We need a small pneumatic slide for the people who build assembly machines. They buy from our dealers, hang a gripper or a rotary drive on it and expect it to bolt straight on. Stroke is 10 mm. The figures they select by are 589 N out and 495 N back (theoretical, at 6 bar), 2.7 kg payload at 0.5 m/s or 0.5 kg at 0.8 m/s, and 1,600 N standing on the middle of the top face. Supply is filtered air up to 10 bar through 6 mm tube and G1/8 ports. Some customers want the air at the side, some at the back. They must be able to set the speed each way by hand, trim at least 4 mm off the stroke at each end, and fit the usual 4 mm round magnetic switches.

It has to fit 160 mm of length with the whole travel counted, 170 mm of width with air fittings, and 70 mm of height above the mounting plate. Keep it under 2.2 kg. Everything goes on our 12 mm centring sleeves, 40 mm apart: the base takes M8 from below or M6 from above, the top takes M6 on a 20 mm grid, and the front takes M6 at 80 x 40 mm. The speed controls must be our own, because dealers will sell them separately too.

We'll make about 1,500 a year. I want the making cost at or below 280 euros with fittings. Slides of 20 and 30 mm stroke will follow, so don't design us into a new cylinder for each. We're a machining shop with some small moulding. Our surface grinder only dresses flat wheels, and one fitter builds each slide with hand tools, so no selective matching of parts please.

**Design reasoning**

**Thrust in a low box**

The thrust comes first. At 6 bar, 589 N needs 982 mm² of piston. One piston would be 35.4 mm across. Two of 25 mm give the same area: 2 × 491 × 0.6 = 589 N. With rods of nominally 10 mm the return is 825 × 0.6 = 495 N. The single bore would lift everything above it by 10.4 mm, to just over the 70 mm limit, and it would occupy the centre line, where the mounting screws want to pass. So I take two bores, 50 mm apart and 16 mm above the base.

A cylinder behind the table would need two lengths of nearly 100 mm in a row, against 160 allowed. The table therefore rides on top of the cylinders, and a front plate, the yoke, joins it to the rods. The stack is 31 mm to the guide's seat, 12 mm of rail, 1 mm of air and a 16 mm table plate: 60 mm.

**Keeping load off the rods**

Could the rods guide the table as well? With 1,600 N on the middle of the top, the table hangs from the yoke with a lever of about 52 mm. That is 84 N m on two rods with a section modulus of 97 mm³ each, or 430 MPa. Stainless 303 yields well below that. The rods get polymer bushes and carry thrust only.

The guide is a centre rail on the body, two rails under the table, and eleven 5 mm balls on each side in a moulded acetal cage. For 10 mm of stroke the balls need no return path; the cage travels 5 mm. The 1,600 N comes to 73 N a ball, or 95 N at the end of the row with the table out.

A stop is harder on the guide. I estimate 0.9 kg of moving parts, so 2.7 kg at 0.5 m/s brings ½ × 3.6 × 0.5² = 0.45 J, and 0.5 kg at 0.8 m/s brings the same. I design for a 2.5 kN peak. The stops sit 40.5 mm off centre, so the guide sees 101 N m in yaw. One row of balls at 6.5 mm pitch has Σx² = 4,650 mm², so the end ball takes 101,000 × 32.5 / 4,650 = 710 N, or 500 N at each of two contacts. Gothic-arch raceways of 2.65 mm radius should bear about 1.9 kN a contact. Pitch from a tall payload comes on top; how tall it may be has to be worked out.

The rails are 100Cr6, cut soft, hardened and ground. Four set screws push one table rail inward to preload the balls, so nothing has to be matched. All four can be reached from the side with the table out. Spring-strip plates on the rail ends stop the cages creeping out.

**Rods that find their own centre**

Two rods, two bores and a ball guide fix the same line three times. So each rod passes through a 9.5 mm hole in the yoke with an 8 mm stud and can shift 0.75 mm. A collar behind and a round slotted nut in front clamp it once it has settled. A 20° cone on the rod leads it through its seal, then seats in the collar, where friction holds the rod while the nut is tightened. It needs no flats.

For the longer strokes, a 20 mm spacer sits on each rod ahead of the piston. Run the rod's polished length on in its place, and the same bores give 30 mm.

**Stopping within ten millimetres**

A hydraulic absorber stops more softly, but its braking stroke would come out of the 10 mm. I use M16x1 screws with a TPU buffer standing 1 mm out of the tip. One screw sits in a lug of the body, the other in the table's rear corner; each meets an alloy steel pin. I expect the buffer to give about 0.9 mm under the rated blow with 6 bar behind it. Beyond 1 mm the steel rim takes over, and the piston and spacer still stand 1.5 mm off the caps. Each screw trims 5 mm and is locked by a long hexagonal sleeve, through which a key holds the screw. At the lug's root, 2,500 N × 12.5 mm on 22 × 18 mm gives 26 MPa.

**Air in, air out**

Both ports are on one side: a fitting on each flank would make 196 mm, against 170. A 6 mm cross drilling from each port joins the two bores. It opens into a 26 mm gallery with a 30° lead-in, so the piston seals never drag over a drilled edge. Plugged spare ports in the rear face serve customers who pipe from behind.

Each speed control throttles exhaust and lets supply past a rubber cup, so the piston moves against a cushion of air. A needle in a 3.5 mm seat does the throttling over six turns. The outlet is a banjo that swivels on two O-rings. They differ in size, so the upper one passes the outlet's edge without touching it. At 10 bar that step lifts the banjo with about 19 N, which the pressed-in needle guide holds. The tube is gripped by a toothed ring in a brass sleeve.

**Making 1,500 a year**

The cost aim settles the two big pieces. A body milled from a 104 × 59.5 × 95 mm block would lose more than half of it as chips. I extrude body and table in 6063, the body with bores, switch slots and ribs already in its section, then saw and machine them. Aluminium also serves the mass limit, and a light table leaves more stop energy for payload. The yoke is milled from 6061 flat bar. Rods, pistons, caps, nuts and the valves' brass parts are turned from bar. Banjo, cages, buffers and cup seals are moulded. Balls, lip seals, O-rings, magnets, snap rings and standard screws are bought.

**Building it and getting back in**

Pistons go in from the front, then the caps with their snap rings. The groove's inner flank slopes at 30°, so the cap's O-ring gets past it. The centre rail is pinned and screwed down, the table lowered over it, and the loaded cages slid in from the rear. The fitter sets the preload, then tightens the loose rail. Collars, yoke and coupling nuts follow, then stops and valves. With the table out, two 11 mm holes in its top reach the mounting screws. The slide has no cables of its own; the two tubes stay still because both valves sit on the body.

**Check against the brief**

- Thrust: met as theoretical force, 589 and 495 N. Seal friction comes off that.
- Stroke and trim: met, 10 mm and 5 mm at each end, where 4 mm is asked.
- Payload: to be tested at 6 bar, missed at 10. The stops are sized for 6 bar; at 10 bar the rated blow brings 0.45 + 0.98 = 1.43 J, the buffer takes about 1.25 J in its 1 mm, and the steel rim is hit. The buffer must be stiffer, and guide and lugs worked out for the higher peak. The buffer also gives about 0.3 mm under thrust, so the end position shifts a little with pressure.
- 0.8 m/s: to be tested. On the return the pistons push out 0.79 l/s. A 3 mm seat would leave 4.5 mm² round the open needle, which ideally passes 0.9 l/s per bar; a real seat passes about 80%, or 0.72 l/s. So the seat is 3.5 mm and leaves 7 mm². With the 6 and 5 mm drillings, four 2.5 mm cross holes and the 4 mm outlet in the same path, that counts as 5.5 mm²: ideally 1.1 l/s, really about 0.88 l/s. A long tube can use up the 11% to spare, so the longest one allowed is to be worked out before release. The setting is coarser for it, about 1.2 mm² a turn.
- 1,600 N on top: met. The end ball's 95 N puts 134 N on a contact at 45°, and the preload about 100 N more, against 1.9 kN.
- 10 bar: to be proof tested. Under the guide channel only 1.1 mm of wall is left over the snap ring grooves.
- Length: met with the speed controls at the side, 144.5 mm over the full travel with the lock sleeves. Missed with them in the rear ports, where they make it about 165 mm. The speed control must become 6 mm shorter; where has to be worked out. The outer rear port sits 9.5 mm above the base, because at 8.5 mm the 18.2 mm banjo would hit the mounting plate. Width: met, 150.2 mm with needles open.
- Height: met at 60 mm with the outlets turned rearward. Pointed straight at the base, the front one reaches 16 mm below it and the rear one 5 mm, so they need free space beside the plate.
- Mass: met by estimate, 1.95 kg against 2.2 kg.
- Ports, tube, mounting faces and speed set by hand: met, with G1/8 ports, sockets for 6 mm tube and a knurled knob on each needle. All three faces have 12 mm seats 40 mm apart; the base takes M8 from below or M6 from above, the top M6 on a 20 mm grid, the front M6 at 80 × 40 mm. The speed controls are our own parts, with a G1/8 thread.
- Switches: the slots fit; switching through about 10 mm of aluminium is to be tested.
- Longer strokes: the bores serve them; table and guide are still to be drawn.
- Cost: not costed. The sum against 280 euros, outside work included, must be made before release. The extrusions and the shared cylinder serve it.
- Flat-wheel grinder: missed in our own shop. The arches need a formed wheel, so the rails would go out to a profile grinder, whose price adds to the cost; that has yet to be agreed. Flat-ground flanks would dent under the rated blow.
- One fitter with hand tools: met for fits, as the preload is set by screws. Pins and bushes also need a hand press, and the tube sleeves an ultrasonic one. The moulding shop would therefore set the sleeves, and its press adds to the cost. Whether these presses are acceptable is still to be asked.

With no brake, only air holds the table, so a vertical load drops when the air is dumped. For vertical use the instructions tell the machine builder to fit a pilot-operated check valve at the loaded chamber's port, with a vent for the trapped air; its room beside the slide is to be worked out. Seals leak and venting lets the load fall, so they also say to prop it before anyone vents the chamber or reaches underneath.

The model that follows has neither the stiffer buffer, with guide and lugs to match, nor the shorter speed control. Both must be made before release.

design.py (build123d, millimetres) builds the pieces and their assembly, and ends with product, the parts list, where each made piece names the folder of its shop programs. Its other words: bodies: what moves as one, the first standing still; joins: how the copies of a body hold; joints: a tree, each at 0 in the pose drawn; after: joints that move first; holds_by: the pair that keeps a setting, or hand, or load; flexible: thin and springy; stops: copies that meet at the end of a range; couples: gears, screws, belts and cables; order: each copy with the way it comes from, and how far; show: about six seconds of the product at work; comes_out: pulls right out; planet: wheels on a carrier; yearly: how many are made in a year; spec: the ratings, loads, sizes and flows of such a product; drives: what moves each axis; tools: tool points with their payload; tolerances: datums, sizes and fits that matter, by piece. Part 1 of 2:

FILE: design.py
"""Twin-piston pneumatic mini slide, 25 bore, 10 stroke, with two one-way flow control valves.

The slide's own frame: X rearward from the body's front face, Y across (ports at -Y), Z from base to table."""

from math import cos, degrees, radians, sin, sqrt, tan

from build123d import *


# ---------------------------------------------------------------- main sizes
WIDTH, HEIGHT, STROKE = 104, 60, 10
HALF = WIDTH / 2
BODY_L, BODY_H = 95, 35
AIR = 1  # between table and body
EDGE, MOUTH = 0.5, 0.3  # broken edges; lead-in of holes
CORNER = 1.8  # chamfer along the upper corners of table, yoke and lug
PRESS = 0.03  # of needle guide and knob, which nothing else holds; h6 on the raised size, in H7
POINT = 140  # drill point

# Threads: major diameter, pitch, tap drill
M3, M4, M6, M8 = (3, 0.5, 2.5), (4, 0.7, 3.3), (6, 1, 5), (8, 1.25, 6.8)
M5_FINE, M16_FINE = (5, 0.5, 4.5), (16, 1, 15)
G_EIGHTH = (9.728, 0.907, 8.8)  # G1/8, ISO 228
M4_CLEAR, M4_HEAD, M8_CLEAR = 4.5, 8, 9
DOWEL_D, DOWEL_L, DOWEL_IN = 4, 10, 5
SEAT_D, SEAT_DEEP = 12, 2.6

# ---------------------------------------------------------------- body
CHANNEL_Y, CHANNEL_Z = 30, 31
LUG_X, LUG_Z, LUG_ROOT = (57, 75), 59.5, 2
BLOCK_X, BLOCK_Z = (43.5, 61.5), 56.5  # second lug, under the table's roof
BORE_D, BORE_Y, BORE_Z = 25, 25, 16
CAP_SEAT_D, CAP_SEAT_LEAD = 27, 0.5
FRONT_SEAT, REAR_SEAT = 15, 7  # depth of the cap seats
FRONT_CAP_X = 6.5  # outer face of the front caps
REAR_CAP_X = 92.5  # outer face of the rear caps
RING_D, RING_T, RING_W, RING_GAP = 27.8, 1, 1.75, 6  # snap ring for a 27 bore
CAP_PLAY = 0.2  # at a cap's shoulder and in its ring's groove; the air holds cap and ring outward
FRONT_PORT, REAR_PORT = (19, 10), (84.5, 21)  # X, Z
PORT_TAP, PORT_DRILL = 7.4, 10.5
CROSS_D, CROSS_DEEP = 6, 69  # joins both bores
GALLERY_D, GALLERY_PAST, BORE_LEAD = 26, 1, 30  # the drillings open into a gallery that the seals' lips pass untouched; angle of its lead-in
FRONT_GALLERY, REAR_GALLERY = (x + CROSS_D / 2 + GALLERY_PAST for x in (FRONT_PORT[0], BODY_L - REAR_PORT[0]))
RING_LEAD = (RING_D - CAP_SEAT_D) / 2 / tan(radians(BORE_LEAD))  # the inner flank of a snap ring's groove leads the cap's O-ring into its seat
DUCT_Y, DUCT_D, DUCT_REAR_D, DUCT_DEEP = -44, 4.5, 5, 48  # front port to rear face, drilled from both ends
PASSAGE_BALL, BALL_SEAT_D, BALL_SEAT_DEEP, BALL_SUNK = 5, 4.9, 6, 3.2  # the ball beds itself in the aluminium, and seals
STAKE_L, STAKE_W, STAKE_DEEP = 8, 1, 0.3  # nick across the ball's seat; milled, not struck
SPARE_PORTS = [(-45, 9.5), (0, BORE_Z)]  # Y, Z on the rear face; a banjo on the outer one clears the mounting plate
SPARE_TAP, SPARE_DRILL, PLUG_L = 9.8, 12, 8  # G1/8, for DIN 906 plugs
SLOT_D, SLOT_MOUTH, SLOT_IN, SLOT_Z = 4.2, 3, 2.6, (11, 21)
MOUNT_X, MOUNT_TAP, MOUNT_HEAD, MOUNT_HEAD_DEEP = (27.5, 67.5), 18, 10.5, 7  # M8 from below or M6 from above

# ---------------------------------------------------------------- guide
BALL_D, BALL_Y, BALL_Z, BALL_PITCH, BALL_COUNT = 5, 12, 38, 6.5, 11
RAIL_H, RAIL_GAP = 12, 2
PRELOAD = 0.006  # by which the set screws make the rails squeeze the balls, 1.5 kN in all
ARCH_R = 0.53 * BALL_D  # gothic arch: each of a ball's four contacts bears 1.9 kN, and the rated blow on a stop asks 0.5
ARCH_SHIFT = (ARCH_R - (BALL_D - PRELOAD) / 2) / sqrt(2)  # of each flank's centre from the ball's, for contact at 45 degrees
RELIEF_W, RELIEF_DEEP = 1.5, 0.3  # run-out for the grinding wheel
ENTRY_D = 6  # countersink at each end of a raceway, which leads the balls in
CENTRE_RAIL_X, CENTRE_RAIL_W = (2.5, 92.5), 2 * BALL_Y - RAIL_GAP
CENTRE_SCREW_X, CENTRE_DOWEL_X, CENTRE_SINK = (8.5, 40, 55, 78), (17, 88), 4.5
CENTRE_TAP, CENTRE_DRILL, QUENCH_R = 9.7, 11.5, 0.5
TABLE_RAIL_X, TABLE_RAIL_W = (-3, 79), 10
RAIL_BACK_Y = BALL_Y + RAIL_GAP / 2 + TABLE_RAIL_W
RAIL_SCREW_X, RAIL_SCREW_Y, RAIL_SINK = range(13, 69, 11), 19.3, 5
END_TAP, END_DRILL = 5.5, 7
PRELOAD_X = (10, 25, 40, 64.5)  # all clear of the second lug when the table is out; the last backs the rail where a blow on a stop loads it
PRELOAD_ROOM, PRELOAD_L = 0.3, 6
CAGE_X, CAGE_L, CAGE_H, CAGE_T, CAGE_R = 40.5, 74, 9, 1.5, 1.5
CAGE_POCKET, CAGE_RIB_W, CAGE_RIB_T = 5.2, 4.2, 2.1  # spherical pockets, which the rib closes to 4.75 on both faces
BALL_X = [CAGE_X + (k - (BALL_COUNT - 1) / 2) * BALL_PITCH for k in range(BALL_COUNT)]
RETAINER_T, RETAINER_W, RETAINER_R = 1.2, 11.4, 1
RETAINER_H, RETAINER_HOLE = RAIL_H - 0.2, 3.4

# ---------------------------------------------------------------- table and yoke
YOKE_GAP = 2  # between yoke and body, retracted
TABLE_X = (-STROKE - YOKE_GAP, BODY_L - STROKE)  # retracted, its rear end is flush with the body's
TABLE_Z = BODY_H + AIR
TONGUE_Y, TONGUE_Z = CHANNEL_Y - AIR, CHANNEL_Z + AIR
CEILING_Z = BALL_Z + RAIL_H / 2
FLANK_END, NOTCH_R = 41.5, 5
POCKET_X, ROOF_Z = (3, 67), BLOCK_Z + AIR  # clears the second lug
HOLLOW_X, HOLLOW_Y, HOLLOW_Z = (-8.5, 27), (-49, -30.5), 56.5  # lightens the flank from below
TABLE_SEAT_X, TABLE_M6_X, TABLE_M6_Y = (7.5, 47.5), (17.5, 37.5, 57.5), 10
TABLE_TAP, TABLE_DRILL, ACCESS_D = 11, 13, 11
YOKE_T, YOKE_W, YOKE_Z, YOKE_FOOT = 12, 103, (1, 59.5), 0.6
YOKE_X = TABLE_X[0] - YOKE_T
YOKE_M6_Y, YOKE_ROWS = 40, (10, 50)
YOKE_SLOT_L, YOKE_SEAT_DEEP, YOKE_SEAT_MOUTH = 14, 3, 0.2  # the upper seat is a slot, 12 H7 across, for the second centring sleeve
YOKE_SCREW_Y, YOKE_SCREW_Z, YOKE_SINK_D, YOKE_SINK = 23.5, 50.5, 14.5, 9.2
YOKE_TAP, YOKE_DRILL = 15.2, 18
YOKE_DOWEL_Y, YOKE_DOWEL_Z = 13, 52
COUPLING_D = 24
COUPLING_DEEP, COUPLING_HOLE = 7.5, 9.5  # oversize, so that each rod centres itself before it is clamped

# ---------------------------------------------------------------- rods, pistons and caps
ROD_D = 10 - 0.04  # e8 in a 10 bush
NUT_D, NUT_T, NUT_SLOT_W, NUT_SLOT_DEEP, NUT_TURNS = 22, 7, 4, 2.5, (45, -40)
NUT_MOUTH = 1.1
COLLAR_D, COLLAR_T, ROD_CLEAR = 20, 3, 8.1
ROD_X = YOKE_X + COUPLING_DEEP - NUT_T
ROD_STUD = TABLE_X[0] + COLLAR_T - ROD_X
ROD_RUN, ROD_SCREWED = 36, 12  # polished length; length in the piston
ROD_THREADS = (10, 15)
ROD_LEAD = 0.8  # chamfer of the threads
ROD_CONE = 20  # degrees; leads the rod seal on, then seats in the collar, whose friction holds the rod while its nut is tightened
SPACER_D, SPACER_L = 21, 20  # the body also serves the 30 mm stroke
ROD_L = ROD_STUD + ROD_RUN + SPACER_L + ROD_SCREWED
SPACER_X = ROD_X + ROD_STUD + ROD_RUN
PISTON_X = SPACER_X + SPACER_L
PISTON_D, PISTON_L, PISTON_TAP, PISTON_DRILL = 24.6, 22, 14, 17
MAGNET_D, MAGNET_BORE, MAGNET_L = 24, 14, 5
MAGNET_PLAY = 0.2  # the spacer clamps the piston's spigot, and only traps the magnet
LIP_ROOT_D, LIP_W, LIP_AT = 19, 3.5, (6.5, 17)
GUIDE_ROOT_D, GUIDE_W, GUIDE_AT = 22, 4, 11.5
CAP_D, CAP_GROOVE_D, CAP_GROOVE_W, CAP_LAND = CAP_SEAT_D - 0.1, 24.6, 2.1, 1.2
END_ROOM = 2.5  # to each cap at full stroke: 1.5 is left when a buffer is pressed flush with its screw
FRONT_FLANGE, FRONT_NOSE_D = FRONT_SEAT - FRONT_CAP_X - CAP_PLAY, 17
FRONT_CAP_L = SPACER_X - END_ROOM - FRONT_CAP_X
ROD_PASS, ROD_SEAL_D, ROD_SEAL_AT, ROD_SEAL_W = 10.6, 14, 1.5, 4
BUSH_D, BUSH_L, BUSH_GRIP = 12, 10, 0.1  # a shoulder stops the bush outward, the spacer inward
PULLER_D, PULLER_R, PULLER_DEEP, PULLER_TURN = 3.5, 10.2, 3, 30
REAR_FLANGE, REAR_NOSE_D = REAR_CAP_X - BODY_L + REAR_SEAT - CAP_PLAY, 14
REAR_CAP_L = REAR_CAP_X - END_ROOM - (PISTON_X + PISTON_L + STROKE)
REAR_TAP, REAR_DRILL = 6, 8  # thread for pulling the cap

# ---------------------------------------------------------------- stops
# Each stop is rated for 0.45 J: a payload of 2.7 kg at 0.5 m/s, or of 0.5 kg at 0.8 m/s. With the thrust of 6 bar behind
# that blow, the buffer (polyurethane, 60 Shore D) gives 0.9 at 2.5 kN and stays inside its pocket; thrust alone takes 0.3.
STOP_BLOW = 2500
STOP_Y, STOP_Z, STOP_TIP = 40.5, 47.5, 1.2
STOP_L, STOP_RANGE = 36, 5
SOCKET_AF, SOCKET_DEEP, SOCKET_DRILL = 8, 8, 24
BUFFER_D, BUFFER_PROUD = 11, 1
BUFFER_IN, BUFFER_POCKET_D, POCKET_MOUTH = 6, 11.8, 0.1  # the pocket leaves the buffer room to swell
BEAD_D, BEAD_AT = 12.4, (4, 5.5)  # the buffer's bead lies in a groove, clear of the floor
SLEEVE_AF, SLEEVE_L = 19, 25.5
PIN_HEAD_D, PIN_HEAD_L = 14, 4.5
PIN_D, PIN_L, PIN_REAM, PIN_DRILL, PIN_RELIEF = 8, 9, 10, 11, 1.2
PIN_GRIP = 0.03  # H7/s6; the head takes the blow

# ---------------------------------------------------------------- flow valves: Z out of the port, outlet along X
FRONT_TURN, REAR_TURN = 70, -14  # outlets, from the base's side toward the rear
FRONT_HEX, REAR_HEX, FRONT_SLOT, REAR_SLOT = 47, 32, 56, 80
GASKET_D, GASKET_T = 13, 1.2
BOLT_AF, BOLT_HEX_TOP = 13, 7
BOLT_STEM_D, BOLT_UPPER_D, BOLT_TOP = 12.2, 11.4, 33.2
BOLT_TIP, BOLT_LEAD, BOLT_NECK_D, BOLT_NECK_W = -5.5, 0.7, 8.4, 1.5  # G1/8 short stud
STEM_GROOVE_D, STEM_GROOVE_W, STEM_GROOVE_AT = (10.2, 9.2), 2, (9, 25)  # both below the needle guide's seat
WAIST_D, LOWER_WAIST, CHECK_GROOVE, UPPER_WAIST = 9, (11.7, 14.3), (14.9, 17.2), (18.7, 23.5)
CHECK_ROOT_D, CHECK_LAND_D = 7.6, 11.6  # the land backs the cup's heel, and supply air has 16 mm2 round it
CHECK_HEEL_D, CHECK_LIP_D, CHECK_H = 11, 12.9, 3.4  # only the lip's edge touches the banjo
CHECK_WALL, CHECK_WEB, CHECK_STRETCH = 0.8, 1, 0.2
WINDOW_D, WINDOW_Z = 2.5, (13, 20.2)  # cross holes below and above the seat
INLET_D, INLET_TOP, ORIFICE_D, ORIFICE_Z, CHAMBER_D = 5, 14.8, 3.5, 18, 6.5
GLAND_D, GLAND_Z = 7.5, 28.2
CHAMBER_LEAD = (27.2, 28)  # cone for the needle's O-ring, clear of the guide's end
GLAND_FLANGE_D, GLAND_TOP = 13.6, 34
WASHER_D, WASHER_T, WASHER_BORE = 18, 1.3, 12.3
BANJO_PLAY = 0.3  # under the needle guide's flange
BANJO_D, BANJO_Z, BANJO_EDGE = 18.2, (BOLT_HEX_TOP + WASHER_T, BOLT_TOP - BANJO_PLAY), 0.8
BANJO_BORE, DRAFT = 12.4, 0.6
BANJO_UPPER_BORE, BANJO_STEP = 11.6, (23.2, 24.2)  # the bore narrows above the outlet, whose edge the upper O-ring passes untouched
BANJO_PARTING = 28  # the mould's two cores meet beyond that O-ring
OUTLET_Z, OUTLET_D, OUTLET_END = 21, 14.2, 22
PAD_H, PAD_Y = 6.4, 7.2
GATE_D, GATE_DEEP, GATE_PIP = 5.6, 0.7, 3.2
SEAM_D, SEAM_W, SEAM_DEEP = 12.5, 0.2, 0.1  # line of the gate's insert
PASSAGE_D, TUBE_D, TUBE_STOP = 4, 6, 9  # push-in socket for 6 mm tube, ISO 14743
TUBE_CLEAR = TUBE_D + 0.3
CARTRIDGE_D, CARTRIDGE_X = 11.2, (14, 23.8)
CARTRIDGE_BORE, CARTRIDGE_WIDE, CARTRIDGE_KNURL = 8.6, 9.6, (3, 9)
BARB_GROOVE, GRAB_SEAT, GRAB_T = (3.2, 6), 6.8, 0.2  # from the sleeve's mouth
ANCHOR_D = 10.8  # groove that the banjo's melt fills
TUBE_SEAL_W, TUBE_SEAL_SQUEEZE = 2.6, 0.6
TUBE_SEAL_X = CARTRIDGE_X[0] - TUBE_SEAL_W
BACK_GRIP = 0.02  # lighter, for the thin sleeve: it holds only until the banjo shuts the ring in
BACK_D, BACK_MOUTH, BACK_CONE = CARTRIDGE_WIDE + BACK_GRIP, 8.4, 2.2
RELEASE_D, RELEASE_T, RELEASE_PUSH, RELEASE_NECK_D = 13, 1.4, 1, 8.4
RELEASE_BARB_D, RELEASE_SLOT = 9.3, 1.4
RELEASE_NOSE, RELEASE_TIP_D, RELEASE_CONE = 6.9, 6.8, 1.8  # frees the tube after 0.6 of its push
NEEDLE_LIFT = 1.5  # half of its travel
NEEDLE_TIP_D, NEEDLE_CONE, NEEDLE_SHANK_D = 1.8, 3, 4
NEEDLE_Z = ORIFICE_Z - NEEDLE_CONE + NEEDLE_LIFT
NEEDLE_COLLAR_D, NEEDLE_COLLAR, NEEDLE_GROOVE_D = 6.3, (6.6, 10.2), 4.1
NEEDLE_NECK_D, NEEDLE_NECK_W = 4.3, 1.5  # thread relief
KNOB_D, KNOB_Z, KNOB_H, KNOB_TEETH, KNOB_SLOT_W, KNOB_SLOT_DEEP = 9.6, 39.3, 5.4, 36, 0.7, 0.8
KNOB_BORE, KNOB_REAM, KNOB_DRILL, SPIGOT_L = 4, 3.2, 3.7, 3
LOCK_D, LOCK_H, LOCK_TEETH, LOCK_RECESS_D, LOCK_RECESS = 13.6, 3.5, 52, 10, 0.5
KNURL_DEEP, KNURL_EDGE = 0.3, 0.45

FRONT, REAR, PORT_SIDE, PLAIN_SIDE, BASE, TOP = (-1, 0, 0), (1, 0, 0), (0, -1, 0), (0, 1, 0), (0, 0, -1), (0, 0, 1)
SIDES = (-1, 1)
BOTTOM = (Align.CENTER, Align.CENTER, Align.MIN)


# ---------------------------------------------------------------- sketches and features
def outline(points, plane=Plane.XZ):
    """A closed sketch through these corners; on XZ they are (radius, z) of a turned piece."""
    with BuildSketch(plane) as sketch:
        with BuildLine():
            Polyline(*points, close=True)
        make_face()
    return sketch.sketch


def ring(bore, d, z0, z1, outer=0.0, inner=0.0):
    """Half section of a ring, with chamfers on its outer and inner edges."""
    r, R = bore / 2, d / 2
    corners = [(r + inner, z0), (R - outer, z0), (R, z0 + outer), (R, z1 - outer), (R - outer, z1), (r + inner, z1), (r, z1 - inner), (r, z0 + inner)]
    return outline(list(dict.fromkeys(corners)))


def knurled(d, teeth):
    """Corners of a straight knurl's section."""
    step = 360 / teeth
    marks = [(d / 2, -0.15), (d / 2, 0.15), (d / 2 - KNURL_DEEP, 0.5)]
    return [(r * cos(radians((k + f) * step)), r * sin(radians((k + f) * step))) for k in range(teeth) for r, f in marks]


def on(way, *points):
    """Places on a face that looks this way."""
    return Locations(*[Plane(p, z_dir=way).location for p in points])


class Bore(BasePartObject):
    """A stepped hole: (diameter, depth) from the face inward, a chamfer at its mouth, and a drill's point or a flat floor."""

    def __init__(self, *steps, mouth=MOUTH, point=False):
        corners, top = [(0, 0), (steps[0][0] / 2 + mouth, 0)], mouth
        for d, depth in steps:
            corners += [(d / 2, -top), (d / 2, -depth)]
            top = depth
        corners.append((0, -top - point * d / 2 / tan(radians(POINT / 2))))
        section = Face(Wire.make_polygon([(r, 0, z) for r, z in dict.fromkeys(corners)]))
        super().__init__(Solid.revolve(section, 360, Axis.Z), mode=Mode.SUBTRACT)


def tapped(thread, tap, drill):
    """Steps of a blind tapped hole."""
    return (thread[0], tap), (thread[2], drill)


def reamed(d, ream, drill):
    """Steps of a blind reamed hole."""
    return (d, ream), (round(d - 0.2, 1), drill)


DOWEL_HOLE, DOWEL_SLIP = (reamed(DOWEL_D + fit, DOWEL_IN + 0.3, DOWEL_IN + 0.9) for fit in (-0.03, 0.02))
PIN_HOLE = reamed(PIN_D, PIN_REAM, PIN_DRILL)


class Entry(BasePartObject):
    """A 90 degree countersink in a rail's flank, on the end of a raceway."""

    def __init__(self):
        super().__init__(Solid.make_cone(0, ENTRY_D, ENTRY_D, Plane.XY.offset(-ENTRY_D / 2)), mode=Mode.SUBTRACT)


def raceway(side, y, z):
    """Section of a gothic arch with its relief, round a ball at (y, z); its apex points to this side."""
    with BuildSketch(Plane.YZ) as arch:
        for half, mode in zip(SIDES, (Mode.ADD, Mode.INTERSECT)):
            with Locations((y - side * ARCH_SHIFT, z + half * ARCH_SHIFT)):
                Circle(ARCH_R, mode=mode)
        with Locations((y + side * BALL_D / 2, z)):
            Rectangle(2 * RELIEF_DEEP, RELIEF_W)
    return arch.sketch


# ---------------------------------------------------------------- fixed link
def body_section(stock=0.0):
    """Corners (Y, Z) of the extrusion, with a rib for each lug; stock is left on the base and in the channel."""
    return [(-HALF, EDGE), (-HALF + EDGE + stock, -stock), (HALF - EDGE - stock, -stock), (HALF, EDGE), (HALF, BLOCK_Z), (CHANNEL_Y, BLOCK_Z),
            (CHANNEL_Y, CHANNEL_Z + stock), (-CHANNEL_Y, CHANNEL_Z + stock), (-CHANNEL_Y, LUG_Z), (-HALF + CORNER, LUG_Z), (-HALF, LUG_Z - CORNER)]


def make_body():
    with BuildPart() as body:
        extrude(outline(body_section(), Plane.YZ), BODY_L, dir=REAR)
        with BuildSketch(Plane.YZ):  # sensor slots
            with Locations(*[(HALF - SLOT_IN, z) for z in SLOT_Z]):
                Circle(SLOT_D / 2)
                Rectangle(2 * SLOT_IN, SLOT_MOUTH, align=(Align.MIN, Align.CENTER))
        extrude(amount=BODY_L, mode=Mode.SUBTRACT)
        for side, (start, end) in zip(SIDES, (LUG_X, BLOCK_X)):  # each rib is cut back to a lug
            with BuildSketch(Plane.XZ) as relief:
                with Locations((start, BODY_H)):
                    Rectangle(BODY_L, HEIGHT, align=(Align.MAX, Align.MIN))
                with Locations((end, BODY_H)):
                    Rectangle(BODY_L, HEIGHT, align=(Align.MIN, Align.MIN))
                fillet(relief.vertices(), LUG_ROOT)
            extrude(amount=HALF, dir=(0, side, 0), mode=Mode.SUBTRACT)
        flank = body.faces().sort_by(Axis.Y)[0].edges()
        chamfer([e for e in flank if 1 < e.center().Z < LUG_Z - CORNER - 0.1], EDGE)

        # cylinders: bore, cap seats, galleries, lead-ins and snap ring grooves
        for x, way, seat, gallery, cap in ((0, FRONT, FRONT_SEAT, FRONT_GALLERY, FRONT_CAP_X), (BODY_L, REAR, REAR_SEAT, REAR_GALLERY, BODY_L - REAR_CAP_X)):
            with on(way, *[(x, side * BORE_Y, BORE_Z) for side in SIDES]):
                Bore((CAP_SEAT_D, seat), (GALLERY_D, gallery), (BORE_D, BODY_L), mouth=CAP_SEAT_LEAD)
                with Locations((0, 0, -gallery)):
                    Cone(BORE_D / 2, GALLERY_D / 2, (GALLERY_D - BORE_D) / 2 / tan(radians(BORE_LEAD)), align=(Align.CENTER, Align.CENTER, Align.MAX), mode=Mode.SUBTRACT)
                with Locations((0, 0, -cap - CAP_PLAY)):
                    Cylinder(RING_D / 2, RING_T + CAP_PLAY, align=BOTTOM, mode=Mode.SUBTRACT)
                    Cone(CAP_SEAT_D / 2, RING_D / 2, RING_LEAD, align=(Align.CENTER, Align.CENTER, Align.MAX), mode=Mode.SUBTRACT)

        # air ways
        with on(PORT_SIDE, *[(x, -HALF, z) for x, z in (FRONT_PORT, REAR_PORT)]):
            Bore(*tapped(G_EIGHTH, PORT_TAP, PORT_DRILL), point=True)
            Bore((CROSS_D, CROSS_DEEP), mouth=0, point=True)
        with on(FRONT, (0, DUCT_Y, FRONT_PORT[1])):
            Bore((BALL_SEAT_D, BALL_SEAT_DEEP), (DUCT_D, BODY_L), mouth=0.2)
        with BuildSketch(Plane.YZ):
            with Locations((DUCT_Y, FRONT_PORT[1])):
                SlotOverall(STAKE_L, STAKE_W, rotation=90)
        extrude(amount=STAKE_DEEP, mode=Mode.SUBTRACT)
        with on(REAR, *[(BODY_L, y, z) for y, z in SPARE_PORTS]):
            Bore(*tapped(G_EIGHTH, SPARE_TAP, SPARE_DRILL))
        with on(REAR, (BODY_L, DUCT_Y, FRONT_PORT[1])):
            Bore((DUCT_REAR_D, DUCT_DEEP), mouth=0, point=True)

        # retract stop, and the pin that the extend stop meets
        with on(FRONT, (LUG_X[0], -STOP_Y, STOP_Z)):
            Bore((M16_FINE[0], LUG_X[1] - LUG_X[0]))
        with on(REAR, (LUG_X[1], -STOP_Y, STOP_Z)):
            Bore((M16_FINE[0], 1))
        with on(REAR, (BLOCK_X[1], STOP_Y, STOP_Z)):
            Bore(*PIN_HOLE, point=True)

        # mounting holes, and the centre rail's screws and dowels
        with on(BASE, *[(x, 0, 0) for x in MOUNT_X]):
            Bore((SEAT_D, SEAT_DEEP), *tapped(M8, MOUNT_TAP, CHANNEL_Z))
        with on(TOP, *[(x, 0, CHANNEL_Z) for x in MOUNT_X]):
            Bore((MOUNT_HEAD, MOUNT_HEAD_DEEP))
        with on(TOP, *[(x, 0, CHANNEL_Z) for x in CENTRE_SCREW_X]):
            Bore(*tapped(M4, CENTRE_TAP, CENTRE_DRILL), point=True)
        with on(TOP, *[(x, 0, CHANNEL_Z) for x in CENTRE_DOWEL_X]):
            Bore(*DOWEL_HOLE, point=True)
    return body.part


def make_centre_rail():
    """Origin on its seat, in the plane of the body's front face."""
    start, end = CENTRE_RAIL_X
    with BuildPart() as rail:
        with Locations((start, 0, 0)):
            Box(end - start, CENTRE_RAIL_W, RAIL_H, align=(Align.MIN, Align.CENTER, Align.MIN))
        for side in SIDES:
            extrude(raceway(-side, side * BALL_Y, BALL_Z - CHANNEL_Z), end, dir=REAR, mode=Mode.SUBTRACT)
            with on((0, side, 0), *[(x, side * CENTRE_RAIL_W / 2, BALL_Z - CHANNEL_Z) for x in CENTRE_RAIL_X]):
                Entry()
        with on(TOP, *[(x, 0, RAIL_H) for x in CENTRE_SCREW_X]):
            Bore((M4_HEAD, CENTRE_SINK), (M4_CLEAR, RAIL_H))
        floors = rail.edges().filter_by(GeomType.CIRCLE).filter_by_position(Axis.Z, RAIL_H - CENTRE_SINK - 0.1, RAIL_H - CENTRE_SINK + 0.1)
        fillet([edge for edge in floors if edge.radius > M4_CLEAR / 2 + 0.1], QUENCH_R)
        with on(TOP, *[(x, 0, RAIL_H) for x in MOUNT_X]):  # the heads of the mounting screws pass
            Bore((MOUNT_HEAD, RAIL_H))
        with on(BASE, *[(x, 0, 0) for x in CENTRE_DOWEL_X]):
            Bore((DOWEL_SLIP[0][0], RAIL_H))
    return rail.part


def cap_groove(flange):
    """Where a cap's O-ring groove begins."""
    return flange - CAP_LAND - CAP_GROOVE_W


def cap_outside(flange, nose_d, length):
    """Outer contour of a cap, from its outer face inward."""
    r, nose = CAP_D / 2, nose_d / 2
    return [(r - MOUTH, 0), (r, MOUTH), (r, flange - MOUTH), (r - MOUTH, flange), (nose, flange), (nose, length - EDGE), (nose - EDGE, length)]


def make_front_cap():
    with BuildPart() as cap:
        revolve(outline([(0, 0), *cap_outside(FRONT_FLANGE, FRONT_NOSE_D, FRONT_CAP_L), (0, FRONT_CAP_L)]))
        revolve(ring(CAP_GROOVE_D, CAP_SEAT_D, cap_groove(FRONT_FLANGE), FRONT_FLANGE - CAP_LAND), mode=Mode.SUBTRACT)
        with on(TOP, (0, 0, FRONT_CAP_L)):
            Bore((BUSH_D, BUSH_L), (ROD_PASS, FRONT_CAP_L))
        revolve(ring(0, ROD_SEAL_D, ROD_SEAL_AT, ROD_SEAL_AT + ROD_SEAL_W), mode=Mode.SUBTRACT)
        with on(BASE, *[(side * PULLER_R, 0, 0) for side in SIDES]):
            Bore((PULLER_D, PULLER_DEEP), mouth=0, point=True)
    return cap.part


def make_rear_cap():
    with BuildPart() as cap:
        revolve(outline([(0, 0), *cap_outside(REAR_FLANGE, REAR_NOSE_D, REAR_CAP_L), (0, REAR_CAP_L)]))
        revolve(ring(CAP_GROOVE_D, CAP_SEAT_D, cap_groove(REAR_FLANGE), REAR_FLANGE - CAP_LAND), mode=Mode.SUBTRACT)
        with on(BASE, (0, 0, 0)):
            Bore(*tapped(M4, REAR_TAP, REAR_DRILL), point=True)
    return cap.part


# ---------------------------------------------------------------- moving link
def table_section(stock=0.0):
    """Corners (Y, Z) of the extrusion; stock is left on the table face and in the rail channel."""
    half = [(HALF - CORNER - stock, HEIGHT + stock), (HALF, HEIGHT - CORNER), (HALF, TABLE_Z), (TONGUE_Y, TABLE_Z), (TONGUE_Y, TONGUE_Z)]
    fixed, loose = -RAIL_BACK_Y + stock, RAIL_BACK_Y + PRELOAD_ROOM - stock
    channel = [(loose, TONGUE_Z), (loose, CEILING_Z - stock), (fixed, CEILING_Z - stock), (fixed, TONGUE_Z)]
    return half + channel + [(-y, z) for y, z in reversed(half)]


def make_table():
    """In the slide's frame, extended."""
    start, end = TABLE_X
    with BuildPart() as table:
        extrude(outline(table_section(), Plane.YZ.offset(start)), end - start, dir=REAR)
        with BuildSketch():  # notch for the body's lug
            with Locations((FLANK_END, -TONGUE_Y)):
                RectangleRounded(BODY_L, HALF, NOTCH_R, align=(Align.MIN, Align.MAX))
        extrude(amount=HEIGHT, mode=Mode.SUBTRACT)
        with BuildSketch():  # pocket for the second lug
            with Locations((POCKET_X[0], TONGUE_Y)):
                RectangleRounded(POCKET_X[1] - POCKET_X[0], HALF, NOTCH_R, align=(Align.MIN, Align.MIN))
        extrude(amount=ROOF_Z, mode=Mode.SUBTRACT)
        with BuildSketch():
            with Locations((HOLLOW_X[0], HOLLOW_Y[0])):
                RectangleRounded(HOLLOW_X[1] - HOLLOW_X[0], HOLLOW_Y[1] - HOLLOW_Y[0], NOTCH_R, align=(Align.MIN, Align.MIN))
        extrude(amount=HOLLOW_Z, mode=Mode.SUBTRACT)
        chamfer(table.faces().sort_by(Axis.Y)[0].edges().filter_by(Axis.Z), EDGE)

        # table face
        with on(TOP, *[(x, side * RAIL_SCREW_Y, HEIGHT) for x in RAIL_SCREW_X for side in SIDES]):
            Bore((M4_HEAD, RAIL_SINK), (M4_CLEAR, HEIGHT - CEILING_Z))
        with on(TOP, *[(x, 0, HEIGHT) for x in MOUNT_X]):
            Bore((ACCESS_D, HEIGHT - CEILING_Z))
        with on(TOP, *[(x, 0, HEIGHT) for x in TABLE_SEAT_X]):
            Bore((SEAT_D, SEAT_DEEP), *tapped(M6, TABLE_TAP, TABLE_DRILL), point=True)
        with on(TOP, *[(x, side * TABLE_M6_Y, HEIGHT) for x in TABLE_M6_X for side in SIDES]):
            Bore(*tapped(M6, TABLE_TAP, TABLE_DRILL), point=True)

        # yoke screws and dowels, stops, preload screws
        with on(FRONT, *[(start, side * YOKE_SCREW_Y, YOKE_SCREW_Z) for side in SIDES]):
            Bore(*tapped(M8, YOKE_TAP, YOKE_DRILL), point=True)
        with on(FRONT, *[(start, side * YOKE_DOWEL_Y, YOKE_DOWEL_Z) for side in SIDES]):
            Bore(*DOWEL_HOLE, point=True)
        with on(REAR, (FLANK_END, -STOP_Y, STOP_Z)):
            Bore(*PIN_HOLE, point=True)
        with on(REAR, (end, STOP_Y, STOP_Z)):
            Bore((M16_FINE[0], end - POCKET_X[1] + 1))
        with on(PLAIN_SIDE, *[(x, TONGUE_Y, BALL_Z) for x in PRELOAD_X]):
            Bore((M4[0], TONGUE_Y - RAIL_BACK_Y), mouth=0)
        with on(PLAIN_SIDE, (PRELOAD_X[-1], TONGUE_Y + NOTCH_R, BALL_Z)):  # spot face in the pocket's corner
            Bore((M4_CLEAR, NOTCH_R), mouth=0)
    return table.part


def yoke_outline():
    """Corners (across, height) of the yoke."""
    y, (low, high) = YOKE_W / 2, YOKE_Z
    half = [(y - YOKE_FOOT, low), (y, low + YOKE_FOOT), (y, high - CORNER), (y - CORNER, high)]
    return half + [(-a, b) for a, b in reversed(half)]


def make_yoke():
    """Its rear face on z = 0; y is the height over the slide's base."""
    with BuildPart() as yoke:
        extrude(outline(yoke_outline(), Plane.XY), YOKE_T, dir=TOP)
        chamfer(yoke.edges().filter_by(Plane.XY), MOUTH)
        with on(TOP, *[(side * YOKE_M6_Y, row, YOKE_T) for side in SIDES for row in YOKE_ROWS]):
            Bore((M6[0], YOKE_T))
        with BuildSketch(Plane.XY.offset(YOKE_T)):
            with Locations((0, YOKE_ROWS[1])):
                SlotOverall(YOKE_SLOT_L, SEAT_D, rotation=90)
        extrude(amount=-YOKE_SEAT_DEEP, mode=Mode.SUBTRACT)
        chamfer(yoke.edges(Select.LAST).group_by(Axis.Z)[-1], YOKE_SEAT_MOUTH)
        with on(TOP, *[(0, row, YOKE_T) for row in YOKE_ROWS]):
            Bore((M8[0], YOKE_T), mouth=0)
        with on(TOP, (0, YOKE_ROWS[0], YOKE_T)):
            Bore((SEAT_D, YOKE_SEAT_DEEP), mouth=YOKE_SEAT_MOUTH)
        with on(TOP, *[(side * YOKE_SCREW_Y, YOKE_SCREW_Z, YOKE_T) for side in SIDES]):
            Bore((YOKE_SINK_D, YOKE_SINK), (M8_CLEAR, YOKE_T))
        with on(TOP, *[(side * BORE_Y, BORE_Z, YOKE_T) for side in SIDES]):
            Bore((COUPLING_D, COUPLING_DEEP), (COUPLING_HOLE, YOKE_T))
        with on(BASE, *[(side * YOKE_DOWEL_Y, YOKE_DOWEL_Z, 0) for side in SIDES]):
            Bore(*DOWEL_SLIP, point=True)
    return yoke.part


def make_table_rail():
    """Origin on the ball line; turned over about it, it serves the other side."""
    start, end = TABLE_RAIL_X
    y = RAIL_SCREW_Y - BALL_Y
    with BuildPart() as rail:
        with Locations((start, RAIL_GAP / 2, 0)):
            Box(end - start, TABLE_RAIL_W, RAIL_H, align=(Align.MIN, Align.MIN, Align.CENTER))
        extrude(raceway(1, 0, 0), end, both=True, mode=Mode.SUBTRACT)
        with on(PORT_SIDE, *[(x, RAIL_GAP / 2, 0) for x in TABLE_RAIL_X]):
            Entry()
        with on(TOP, *[(x, y, RAIL_H / 2) for x in RAIL_SCREW_X]):
            Bore((M4[0], RAIL_H), mouth=0)
        for x, way in ((start, FRONT), (end, REAR)):
            with on(way, (x, y, 0)):
                Bore(*tapped(M3, END_TAP, END_DRILL), mouth=0, point=True)
    return rail.part


def make_cage():
    """The balls snap into its pockets and stay there; its rib runs free in the raceways."""
    with BuildPart() as cage:
        with BuildSketch():
            RectangleRounded(CAGE_L, CAGE_H, CAGE_R)
        extrude(amount=CAGE_T / 2)
        with BuildSketch(Plane.XY.offset(CAGE_T / 2)):
            RectangleRounded(CAGE_L, CAGE_RIB_W, CAGE_R)
        extrude(amount=(CAGE_RIB_T - CAGE_T) / 2, taper=45)
        mirror(about=Plane.XY)
        with GridLocations(BALL_PITCH, 0, BALL_COUNT, 1):
            Sphere(CAGE_POCKET / 2, mode=Mode.SUBTRACT)
    return cage.part


RETAINER_BACK = RAIL_BACK_Y - RAIL_SCREW_Y - 0.1  # from its screw to its outer edge


def make_retainer():
    """Reaches into the gap between the rails; the channel's ceiling keeps it from turning."""
    with BuildPart() as plate:
        with BuildSketch():
            with Locations((RETAINER_BACK - RETAINER_W / 2, 0)):
                RectangleRounded(RETAINER_W, RETAINER_H, RETAINER_R)
            Circle(RETAINER_HOLE / 2, mode=Mode.SUBTRACT)
        extrude(amount=RETAINER_T)
    return plate.part


def cone_length(d):
    """Of the rod's cone, from this diameter to the full one."""
    return (ROD_D - d) / 2 / tan(radians(ROD_CONE))


def rod_outside():
    r, R, back = M8[0] / 2, ROD_D / 2, ROD_STUD + ROD_RUN
    return [(r - ROD_LEAD, 0), (r, ROD_LEAD), (r, ROD_STUD - cone_length(M8[0])), (R, ROD_STUD), (R, back),
            (r, back), (r, ROD_L - ROD_LEAD), (r - ROD_LEAD, ROD_L)]


def make_rod():
    with BuildPart() as rod:
        revolve(outline([(0, 0), *rod_outside(), (0, ROD_L)]))
    return rod.part


def piston_outside():
    r, R, spigot = (MAGNET_BORE - MAGNET_PLAY) / 2, PISTON_D / 2, MAGNET_L + MAGNET_PLAY
    return [(r - MOUTH, 0), (r, MOUTH), (r, spigot), (R - MOUTH, spigot), (R, spigot + MOUTH), (R, PISTON_L - MOUTH), (R - MOUTH, PISTON_L)]


PISTON_GROOVES = [(LIP_ROOT_D, LIP_AT[0], LIP_W), (GUIDE_ROOT_D, GUIDE_AT, GUIDE_W), (LIP_ROOT_D, LIP_AT[1], LIP_W)]


def make_piston():
    with BuildPart() as piston:
        revolve(outline([(0, 0), *piston_outside(), (0, PISTON_L)]))
        for d, z, width in PISTON_GROOVES:
            revolve(ring(d, BORE_D, z, z + width), mode=Mode.SUBTRACT)
        with on(BASE, (0, 0, 0)):
            Bore(*tapped(M8, PISTON_TAP, PISTON_DRILL), point=True)
    return piston.part


def make_spacer():
    with BuildPart() as spacer:
        revolve(ring(ROD_CLEAR, SPACER_D, 0, SPACER_L, EDGE, MOUTH))
    return spacer.part


def collar_seat():
    return [(ROD_D / 2, COLLAR_T), (ROD_CLEAR / 2, COLLAR_T - cone_length(ROD_CLEAR))]


def make_collar():
    with BuildPart() as collar:
        revolve(ring(ROD_CLEAR, COLLAR_D, 0, COLLAR_T, EDGE, 0.2))
        revolve(outline([(0, COLLAR_T), *collar_seat(), (0, collar_seat()[-1][1])]), mode=Mode.SUBTRACT)
    return collar.part


def make_coupling_nut():
    with BuildPart() as nut:
        revolve(ring(M8[0], NUT_D, 0, NUT_T, EDGE, EDGE))
        with on(TOP, (0, 0, NUT_T)):
            Bore((M8[0], NUT_SLOT_DEEP), mouth=NUT_MOUTH)
        with Locations((0, 0, NUT_T - NUT_SLOT_DEEP)):
            Box(NUT_D + 2, NUT_SLOT_W, NUT_T, align=BOTTOM, mode=Mode.SUBTRACT)
    return nut.part


# ---------------------------------------------------------------- stops
def make_stop_screw():
    """Its tip on z = 0."""
    with BuildPart() as screw:
        revolve(ring(0, M16_FINE[0], 0, STOP_L, STOP_TIP))
        with on(BASE, (0, 0, 0)):
            Bore((BUFFER_POCKET_D, BUFFER_IN), mouth=POCKET_MOUTH)
        revolve(ring(0, BEAD_D, *BEAD_AT), mode=Mode.SUBTRACT)
        with on(TOP, (0, 0, STOP_L)):
            Bore((SOCKET_AF, SOCKET_DRILL), mouth=0.8, point=True)
        with BuildSketch(Plane.XY.offset(STOP_L)):
            RegularPolygon(SOCKET_AF / 2 + 0.02, 6, major_radius=False)
        extrude(amount=-SOCKET_DEEP, mode=Mode.SUBTRACT)
    return screw.part


def make_buffer():
    near, far = (z + BUFFER_PROUD for z in BEAD_AT)
    with BuildPart() as buffer:
        revolve(ring(0, BUFFER_D, 0, BUFFER_IN + BUFFER_PROUD, MOUTH))
        revolve(outline([(0, near), (BEAD_D / 2, near), (BEAD_D / 2, near + EDGE), (BUFFER_D / 2, far), (0, far)]))
    return buffer.part


def hexagon_blank(af, z0, z1):
    """Half section that chamfers a hexagon's corners at 30 degrees on both ends."""
    r, R = af / 2 - 0.2, af / sqrt(3) + 0.1
    drop = (R - r) * tan(radians(30))
    return [(r, z0), (R, z0 + drop), (R, z1 - drop), (r, z1)]


def make_lock_sleeve():
    with BuildPart() as sleeve:
        with BuildSketch():
            RegularPolygon(SLEEVE_AF / 2, 6, major_radius=False)
        extrude(amount=SLEEVE_L)
        revolve(outline([(0, 0), *hexagon_blank(SLEEVE_AF, 0, SLEEVE_L), (0, SLEEVE_L)]), mode=Mode.INTERSECT)
        for z, way in ((0, BASE), (SLEEVE_L, TOP)):
            with on(way, (0, 0, z)):
                Bore((M16_FINE[0], SLEEVE_L))
    return sleeve.part


def pin_outside(stock=0.0):
    r, R = (PIN_D + PIN_GRIP) / 2 + stock, PIN_HEAD_D / 2
    return [(r - 0.5, -PIN_L), (r, -PIN_L + 1), (r, 0), (R - MOUTH, 0), (R, MOUTH), (R, PIN_HEAD_L - EDGE), (R - EDGE, PIN_HEAD_L)]


def make_strike_pin():
    """Its shoulder on z = 0."""
    with BuildPart() as pin:
        revolve(outline([(0, -PIN_L), *pin_outside(), (0, PIN_HEAD_L)]))
        revolve(ring(PIN_D - 0.5, PIN_HEAD_D, -PIN_RELIEF, 0), mode=Mode.SUBTRACT)
    return pin.part


# ---------------------------------------------------------------- flow valve
def bolt_outside():
    r, stem, upper = G_EIGHTH[0] / 2, BOLT_STEM_D / 2, BOLT_UPPER_D / 2
    seat, corner = hexagon_blank(BOLT_AF, GASKET_T, BOLT_HEX_TOP)[:2]
    return [(r - BOLT_LEAD, BOLT_TIP), (r, BOLT_TIP + BOLT_LEAD), (r, GASKET_T), seat, corner, (corner[0], BOLT_HEX_TOP),
            (stem, BOLT_HEX_TOP), (stem, UPPER_WAIST[0]), (upper, UPPER_WAIST[0]), (upper, BOLT_TOP - EDGE), (upper - EDGE, BOLT_TOP)]


def bolt_chamber():
    """Contour of the guide's seat and the needle's chamber, from the top down."""
    r, R = CHAMBER_D / 2, GLAND_D / 2
    return [(R + MOUTH, BOLT_TOP), (R, BOLT_TOP - MOUTH), (R, CHAMBER_LEAD[1]), (r, CHAMBER_LEAD[0]), (r, ORIFICE_Z)]


BOLT_GROOVES = [*[(d, z, z + STEM_GROOVE_W) for d, z in zip(STEM_GROOVE_D, STEM_GROOVE_AT)], (CHECK_LAND_D, CHECK_GROOVE[1], UPPER_WAIST[0]), (WAIST_D, *UPPER_WAIST),
                (WAIST_D, LOWER_WAIST[0], CHECK_GROOVE[1]), (CHECK_ROOT_D, *CHECK_GROOVE), (CHECK_ROOT_D, *LOWER_WAIST)]


def make_valve_bolt():
    with BuildPart() as bolt:
        with BuildSketch(Plane.XY.offset(BOLT_TIP)):
            RegularPolygon(BOLT_AF / 2, 6, major_radius=False)
        extrude(amount=BOLT_TOP - BOLT_TIP)
        revolve(outline([(0, BOLT_TIP), *bolt_outside(), (0, BOLT_TOP)]), mode=Mode.INTERSECT)
        for d, z0, z1 in [(BOLT_NECK_D, GASKET_T - BOLT_NECK_W, GASKET_T), *BOLT_GROOVES]:
            revolve(ring(d, BANJO_D, z0, z1), mode=Mode.SUBTRACT)
        with on(BASE, (0, 0, BOLT_TIP)):
            Bore((INLET_D, INLET_TOP - BOLT_TIP), point=True)
        with on(TOP, (0, 0, BOLT_TOP)):
            Bore((ORIFICE_D, BOLT_TOP - INLET_TOP))
        revolve(outline([(0, BOLT_TOP), *bolt_chamber(), (0, ORIFICE_Z)]), mode=Mode.SUBTRACT)
        with on(PLAIN_SIDE, *[(0, 0, z) for z in WINDOW_Z]):
            Cylinder(WINDOW_D / 2, BOLT_AF, mode=Mode.SUBTRACT)
        with on(REAR, (0, 0, WINDOW_Z[1])):  # a second pair above the seat, for the exhaust at full speed
            Cylinder(WINDOW_D / 2, BOLT_AF, mode=Mode.SUBTRACT)
    return bolt.part


def make_banjo_washer():
    with BuildPart() as washer:
        revolve(ring(WASHER_BORE, WASHER_D, 0, WASHER_T, 0.1))
    return washer.part


SLOPE = tan(radians(DRAFT))
OUTLET = Plane((0, 0, OUTLET_Z), x_dir=(0, 1, 0), z_dir=(1, 0, 0))


def banjo_bore(end):
    """Half section of the drafted bore from the cores' parting to one end; the seals enter by lead-ins at the lower end and at the step."""
    def narrow(z):
        return BANJO_UPPER_BORE / 2 + SLOPE * abs(z - BANJO_PARTING), z

    def wide(z):
        return BANJO_BORE / 2 + SLOPE * (OUTLET_Z - z), z

    r = wide(end)[0]
    wall = [narrow(end)] if end > BANJO_PARTING else [narrow(BANJO_STEP[1]), wide(BANJO_STEP[0]), (r, end + 2 * MOUTH), (r + MOUTH, end)]
    return [(0, BANJO_PARTING), narrow(BANJO_PARTING), *wall, (0, end)]


def make_banjo():
    low, high = BANJO_Z
    r, taper = BANJO_D / 2, SLOPE * OUTLET_END
    with BuildPart() as banjo:
        revolve(outline([(0, low), (r, low), (r, high - BANJO_EDGE), (r - BANJO_EDGE, high), (0, high)]))
        with BuildSketch(OUTLET):  # seam round the gate: cut through, then filled to its floor
            Circle(SEAM_D / 2)
            Circle(SEAM_D / 2 - SEAM_W, mode=Mode.SUBTRACT)
        extrude(amount=-r, mode=Mode.SUBTRACT)
        revolve(ring(0, BANJO_D - 2 * SEAM_DEEP, low, high - BANJO_EDGE))
        with Locations(OUTLET):
            Cone(OUTLET_D / 2 + taper, OUTLET_D / 2, OUTLET_END, align=BOTTOM)
        with BuildSketch(OUTLET):  # a flat pad on each side of the outlet
            Rectangle(2 * (PAD_Y + taper), PAD_H + 2 * taper)
        extrude(amount=OUTLET_END, taper=DRAFT)
        for end in BANJO_Z:
            revolve(outline(banjo_bore(end)), mode=Mode.SUBTRACT)
        with on(REAR, (OUTLET_END, 0, OUTLET_Z)):
            Bore((CARTRIDGE_D - 0.1, OUTLET_END - CARTRIDGE_X[0]), (TUBE_CLEAR, OUTLET_END - TUBE_STOP), (PASSAGE_D, OUTLET_END))
        with Locations(OUTLET.offset(TUBE_SEAL_X)):  # drafted seat of the tube seal
            Cone(CARTRIDGE_WIDE / 2, CARTRIDGE_WIDE / 2 + 0.1, TUBE_SEAL_W, align=BOTTOM, mode=Mode.SUBTRACT)
        with Locations(Plane((-r + GATE_DEEP, 0, OUTLET_Z), z_dir=FRONT)):  # sunk gate with its pip
            Cone(GATE_D / 2 - EDGE, GATE_D / 2 + EDGE, 2 * GATE_DEEP, align=BOTTOM, mode=Mode.SUBTRACT)
            Cone(GATE_PIP / 2, GATE_PIP / 2 - GATE_DEEP, GATE_DEEP, align=BOTTOM)
    return banjo.part


def check_inside():
    """Contour of the cup's bore, hub and hollow, from the heel down to the lip's edge."""
    r, lip, hub = (CHECK_ROOT_D - CHECK_STRETCH) / 2, CHECK_LIP_D / 2 - CHECK_WALL, CHECK_H - CHECK_GROOVE[1] + CHECK_GROOVE[0]
    floor, lean = CHECK_H - CHECK_WEB, (CHECK_LIP_D - CHECK_HEEL_D) / 2 / CHECK_H
    return [(r, CHECK_H), (r, hub), (r + CHECK_WALL, hub), (r + CHECK_WALL, floor), (lip - lean * floor, floor), (lip, 0)]


def make_check_seal():
    """A cup, open toward the cylinder. Supply air folds its lip from 0.2 bar and has 10 mm2 at 0.6; exhaust air spreads it."""
    with BuildPart() as seal:
        revolve(outline([*check_inside(), (CHECK_LIP_D / 2, 0), (CHECK_HEEL_D / 2, CHECK_H)]))
    return seal.part


def gland_outside():
    r, R = (GLAND_D + PRESS) / 2, GLAND_FLANGE_D / 2
    return [(r - MOUTH, GLAND_Z), (r, GLAND_Z + 0.6), (r, BOLT_TOP), (R, BOLT_TOP), (R, GLAND_TOP - MOUTH), (R - MOUTH, GLAND_TOP)]


def make_needle_guide():
    """Its flange keeps the banjo on the bolt, its lower end keeps the needle in."""
    with BuildPart() as guide:
        revolve(outline([(M5_FINE[0] / 2, GLAND_Z), *gland_outside(), (M5_FINE[0] / 2, GLAND_TOP)]))
    return guide.part


NEEDLE_SHOULDER = KNOB_Z - NEEDLE_Z
NEEDLE_GROOVE = sum(NEEDLE_COLLAR) / 2 - STEM_GROOVE_W / 2

def needle_outside():
    collar, stem, spigot, top = NEEDLE_COLLAR_D / 2, M5_FINE[0] / 2, (KNOB_BORE + PRESS) / 2, NEEDLE_SHOULDER + SPIGOT_L
    cone = NEEDLE_CONE * (NEEDLE_SHANK_D - NEEDLE_TIP_D) / (ORIFICE_D - NEEDLE_TIP_D)
    low, high = NEEDLE_COLLAR
    return [(NEEDLE_TIP_D / 2, 0), (NEEDLE_SHANK_D / 2, cone), (NEEDLE_SHANK_D / 2, low), (collar, low), (collar, high), (stem, high),
            (stem, NEEDLE_SHOULDER - 0.2), (stem - 0.2, NEEDLE_SHOULDER), (spigot, NEEDLE_SHOULDER), (spigot, top - MOUTH), (spigot - MOUTH, top)]


def make_needle():
    """Its tip on z = 0."""
    with BuildPart() as needle:
        revolve(outline([(0, 0), *needle_outside(), (0, NEEDLE_SHOULDER + SPIGOT_L)]))
        revolve(ring(NEEDLE_GROOVE_D, CHAMBER_D, NEEDLE_GROOVE, NEEDLE_GROOVE + STEM_GROOVE_W), mode=Mode.SUBTRACT)
        revolve(ring(NEEDLE_NECK_D, CHAMBER_D, NEEDLE_COLLAR[1], NEEDLE_COLLAR[1] + NEEDLE_NECK_W), mode=Mode.SUBTRACT)
    return needle.part


def make_knob():
    with BuildPart() as knob:
        extrude(outline(knurled(KNOB_D, KNOB_TEETH), Plane.XY), KNOB_H, dir=TOP)
        revolve(ring(0, KNOB_D + 0.1, 0, KNOB_H, KNURL_EDGE), mode=Mode.INTERSECT)
        with on(BASE, (0, 0, 0)):
            Bore(*reamed(KNOB_BORE, KNOB_REAM, KNOB_DRILL), mouth=0.1)
        with Locations((0, 0, KNOB_H - KNOB_SLOT_DEEP)):
            Box(KNOB_D + 2, KNOB_SLOT_W, KNOB_H, align=BOTTOM, mode=Mode.SUBTRACT)
    return knob.part


def make_lock_nut():
    with BuildPart() as nut:
        extrude(outline(knurled(LOCK_D, LOCK_TEETH), Plane.XY), LOCK_H, dir=TOP)
        revolve(ring(0, LOCK_D + 0.1, 0, LOCK_H, KNURL_EDGE), mode=Mode.INTERSECT)
        with on(TOP, (0, 0, LOCK_H)):
            Bore((LOCK_RECESS_D, LOCK_RECESS), (M5_FINE[0], LOCK_H), mouth=0)
    return nut.part


CARTRIDGE_L = CARTRIDGE_X[1] - CARTRIDGE_X[0]
BACK_L = CARTRIDGE_L - GRAB_SEAT - GRAB_T


def make_tube_sleeve():
    """Its mouth on z = 0, the rest below. Grab ring and back ring go in from the other end; its outside is knurled."""
    with BuildPart() as sleeve:
        revolve(ring(0, CARTRIDGE_D, -CARTRIDGE_L, 0, MOUTH))
        with on(TOP, (0, 0, 0)):
            Bore((CARTRIDGE_BORE, CARTRIDGE_L))
        revolve(ring(0, CARTRIDGE_WIDE, -BARB_GROOVE[1], -BARB_GROOVE[0]), mode=Mode.SUBTRACT)
        revolve(ring(ANCHOR_D, OUTLET_D, -GRAB_SEAT, -BARB_GROOVE[1]), mode=Mode.SUBTRACT)
        with on(BASE, (0, 0, -CARTRIDGE_L)):
            Bore((CARTRIDGE_WIDE, CARTRIDGE_L - GRAB_SEAT), mouth=0.1)
    return sleeve.part


def back_inside():
    return [(BACK_MOUTH / 2, BACK_L), (TUBE_CLEAR / 2, BACK_L - BACK_CONE), (TUBE_CLEAR / 2, 0)]


def make_back_ring():
    """Holds the grab ring's rim on its seat; its cone gives the teeth room and leads the tube to the seal."""
    with BuildPart() as back:
        revolve(ring(0, BACK_D, 0, BACK_L, 0.1))
        revolve(outline([(0, BACK_L), *back_inside(), (0, 0)]), mode=Mode.SUBTRACT)
    return back.part


def release_outside():
    R, neck, barb, face = RELEASE_D / 2, RELEASE_NECK_D / 2, RELEASE_BARB_D / 2, RELEASE_PUSH + RELEASE_T
    catch = -BARB_GROOVE[0]
    return [(RELEASE_TIP_D / 2, -RELEASE_NOSE), (neck, RELEASE_CONE - RELEASE_NOSE), (neck, catch - 1.4), (barb, catch - 0.3), (barb, catch), (neck, catch),
            (neck, RELEASE_PUSH), (R - 0.2, RELEASE_PUSH), (R, RELEASE_PUSH + 0.2), (R, face - EDGE), (R - EDGE, face)]


def release_inside():
    r, face = TUBE_CLEAR / 2 - 0.05, RELEASE_PUSH + RELEASE_T
    return [(r, -RELEASE_NOSE), (r + 0.08, face - 0.6), (r + 0.6, face)]


def make_release_ring():
    """Origin at the sleeve's mouth. Pushed in, its four fingers lift the grab ring's teeth off the tube."""
    with BuildPart() as release:
        revolve(outline([*release_outside(), *reversed(release_inside())]))
        with BuildSketch(Plane.XY.offset(RELEASE_PUSH - 0.5)):
            Rectangle(RELEASE_D, RELEASE_SLOT)
            Rectangle(RELEASE_SLOT, RELEASE_D)
        extrude(amount=-2 * RELEASE_NOSE, mode=Mode.SUBTRACT)
    return release.part


# ---------------------------------------------------------------- bought parts
def make_cap_screw(d, length, head, key):
    with BuildPart() as screw:
        lead = min(0.12 * d, 0.6)
        revolve(outline([(0, -length), (d / 2 - lead, -length), (d / 2, lead - length), (d / 2, 0), (head / 2, 0), (head / 2, 0.9 * d), (head / 2 - 0.09 * d, d), (0, d)]))
        with BuildSketch(Plane.XY.offset(d)):
            RegularPolygon(key / 2, 6, major_radius=False)
        extrude(amount=-0.55 * d, mode=Mode.SUBTRACT)
    return screw.part


def make_button_screw():
    with BuildPart() as screw:
        revolve(outline([(0, -6), (1.15, -6), (1.5, -5.64), (1.5, 0), (2.85, 0), (2.85, 0.25), (2.6, 0.66), (1.9, 1.3), (1.2, 1.65), (0, 1.65)]))
        with BuildSketch(Plane.XY.offset(1.65)):
            RegularPolygon(1, 6, major_radius=False)
        extrude(amount=-1.1, mode=Mode.SUBTRACT)
    return screw.part


def make_grub(d, length, key):
    """A set screw or a port plug, its socket face on z = 0."""
    with BuildPart() as screw:
        revolve(outline([(0, -length), (d / 2 - 0.48, -length), (d / 2, 0.48 - length), (d / 2, 0), (0, 0)]))
        with BuildSketch():
            RegularPolygon(key / 2, 6, major_radius=False)
        extrude(amount=-0.45 * length, mode=Mode.SUBTRACT)
    return screw.part


def make_plain(bore, d, length, edge=0.0):
    """A dowel, bush, magnet or sealing ring."""
    with BuildPart() as piece:
        revolve(ring(bore, d, 0, length, edge))
    return piece.part


def make_split_ring(bore, d, length, gap):
    """A snap ring or a guide ring."""
    with BuildPart() as piece:
        revolve(ring(bore, d, 0, length))
        Box(d, gap, 2 * length, align=(Align.MIN, Align.CENTER, Align.CENTER), mode=Mode.SUBTRACT)
    return piece.part


def make_ball(d):
    with BuildPart() as ball:
        Sphere(d / 2)
    return ball.part


def make_o_ring(bore, cord):
    with BuildPart() as o_ring:
        Torus((bore + cord) / 2, cord / 2)
    return o_ring.part


def make_piston_seal():
    """U-cup, open toward +z."""
    r, R, h = LIP_ROOT_D / 2, BORE_D / 2, LIP_W - 0.3
    with BuildPart() as seal:
        revolve(outline([(r, 0), (R - 0.3, 0), (R + 0.25, h), (R - 0.6, h), (R - 1.2, 1.5), (r + 1.2, 1.5), (r + 0.6, h), (r - 0.25, h)]))
    return seal.part


def make_rod_seal():
    """U-cup, open toward +z, with a wiper lip at its heel."""
    r, R, h = ROD_D / 2, ROD_SEAL_D / 2, ROD_SEAL_W - 0.3
    with BuildPart() as seal:
        revolve(outline([(r - 0.15, 0), (R, 0), (R + 0.2, h), (R - 0.5, h), (R - 0.8, 2), (r + 0.8, 2), (r + 0.5, h), (r - 0.2, h), (r + 0.2, 1)]))
    return seal.part


def make_tube_seal():
    """Its rim is squeezed between back ring and banjo; its lip closes round the tube."""
    R, rim, lip = CARTRIDGE_WIDE / 2, CARTRIDGE_WIDE / 2 - 1.1, TUBE_D / 2 - 0.25
    low, high = -TUBE_SEAL_SQUEEZE / 2, TUBE_SEAL_W + TUBE_SEAL_SQUEEZE / 2
    with BuildPart() as seal:
        revolve(outline([(rim, low), (R, low), (R, high), (rim, high), (lip, 0.8), (lip + 0.3, 0.5), (rim, 1.5)]))
    return seal.part


def make_grab_ring():
    """Spring steel; its teeth lean inward and bite the tube."""
    rim, root, tip = CARTRIDGE_WIDE / 2 - 0.05, 4, TUBE_D / 2 - 0.15
    with BuildPart() as grab:
        revolve(outline([(rim, 0), (rim, GRAB_T), (root - 0.1, GRAB_T), (tip, -0.7), (tip + 0.1, -0.85), (root, 0)]))
        with PolarLocations(root - 1.1, 8):
            Box(2, 0.4, 3, mode=Mode.SUBTRACT)
    return grab.part


# ---------------------------------------------------------------- places
SLIDE = Plane((0, 0, HALF), x_dir=(0, 1, 0), z_dir=(-1, 0, 0)).location
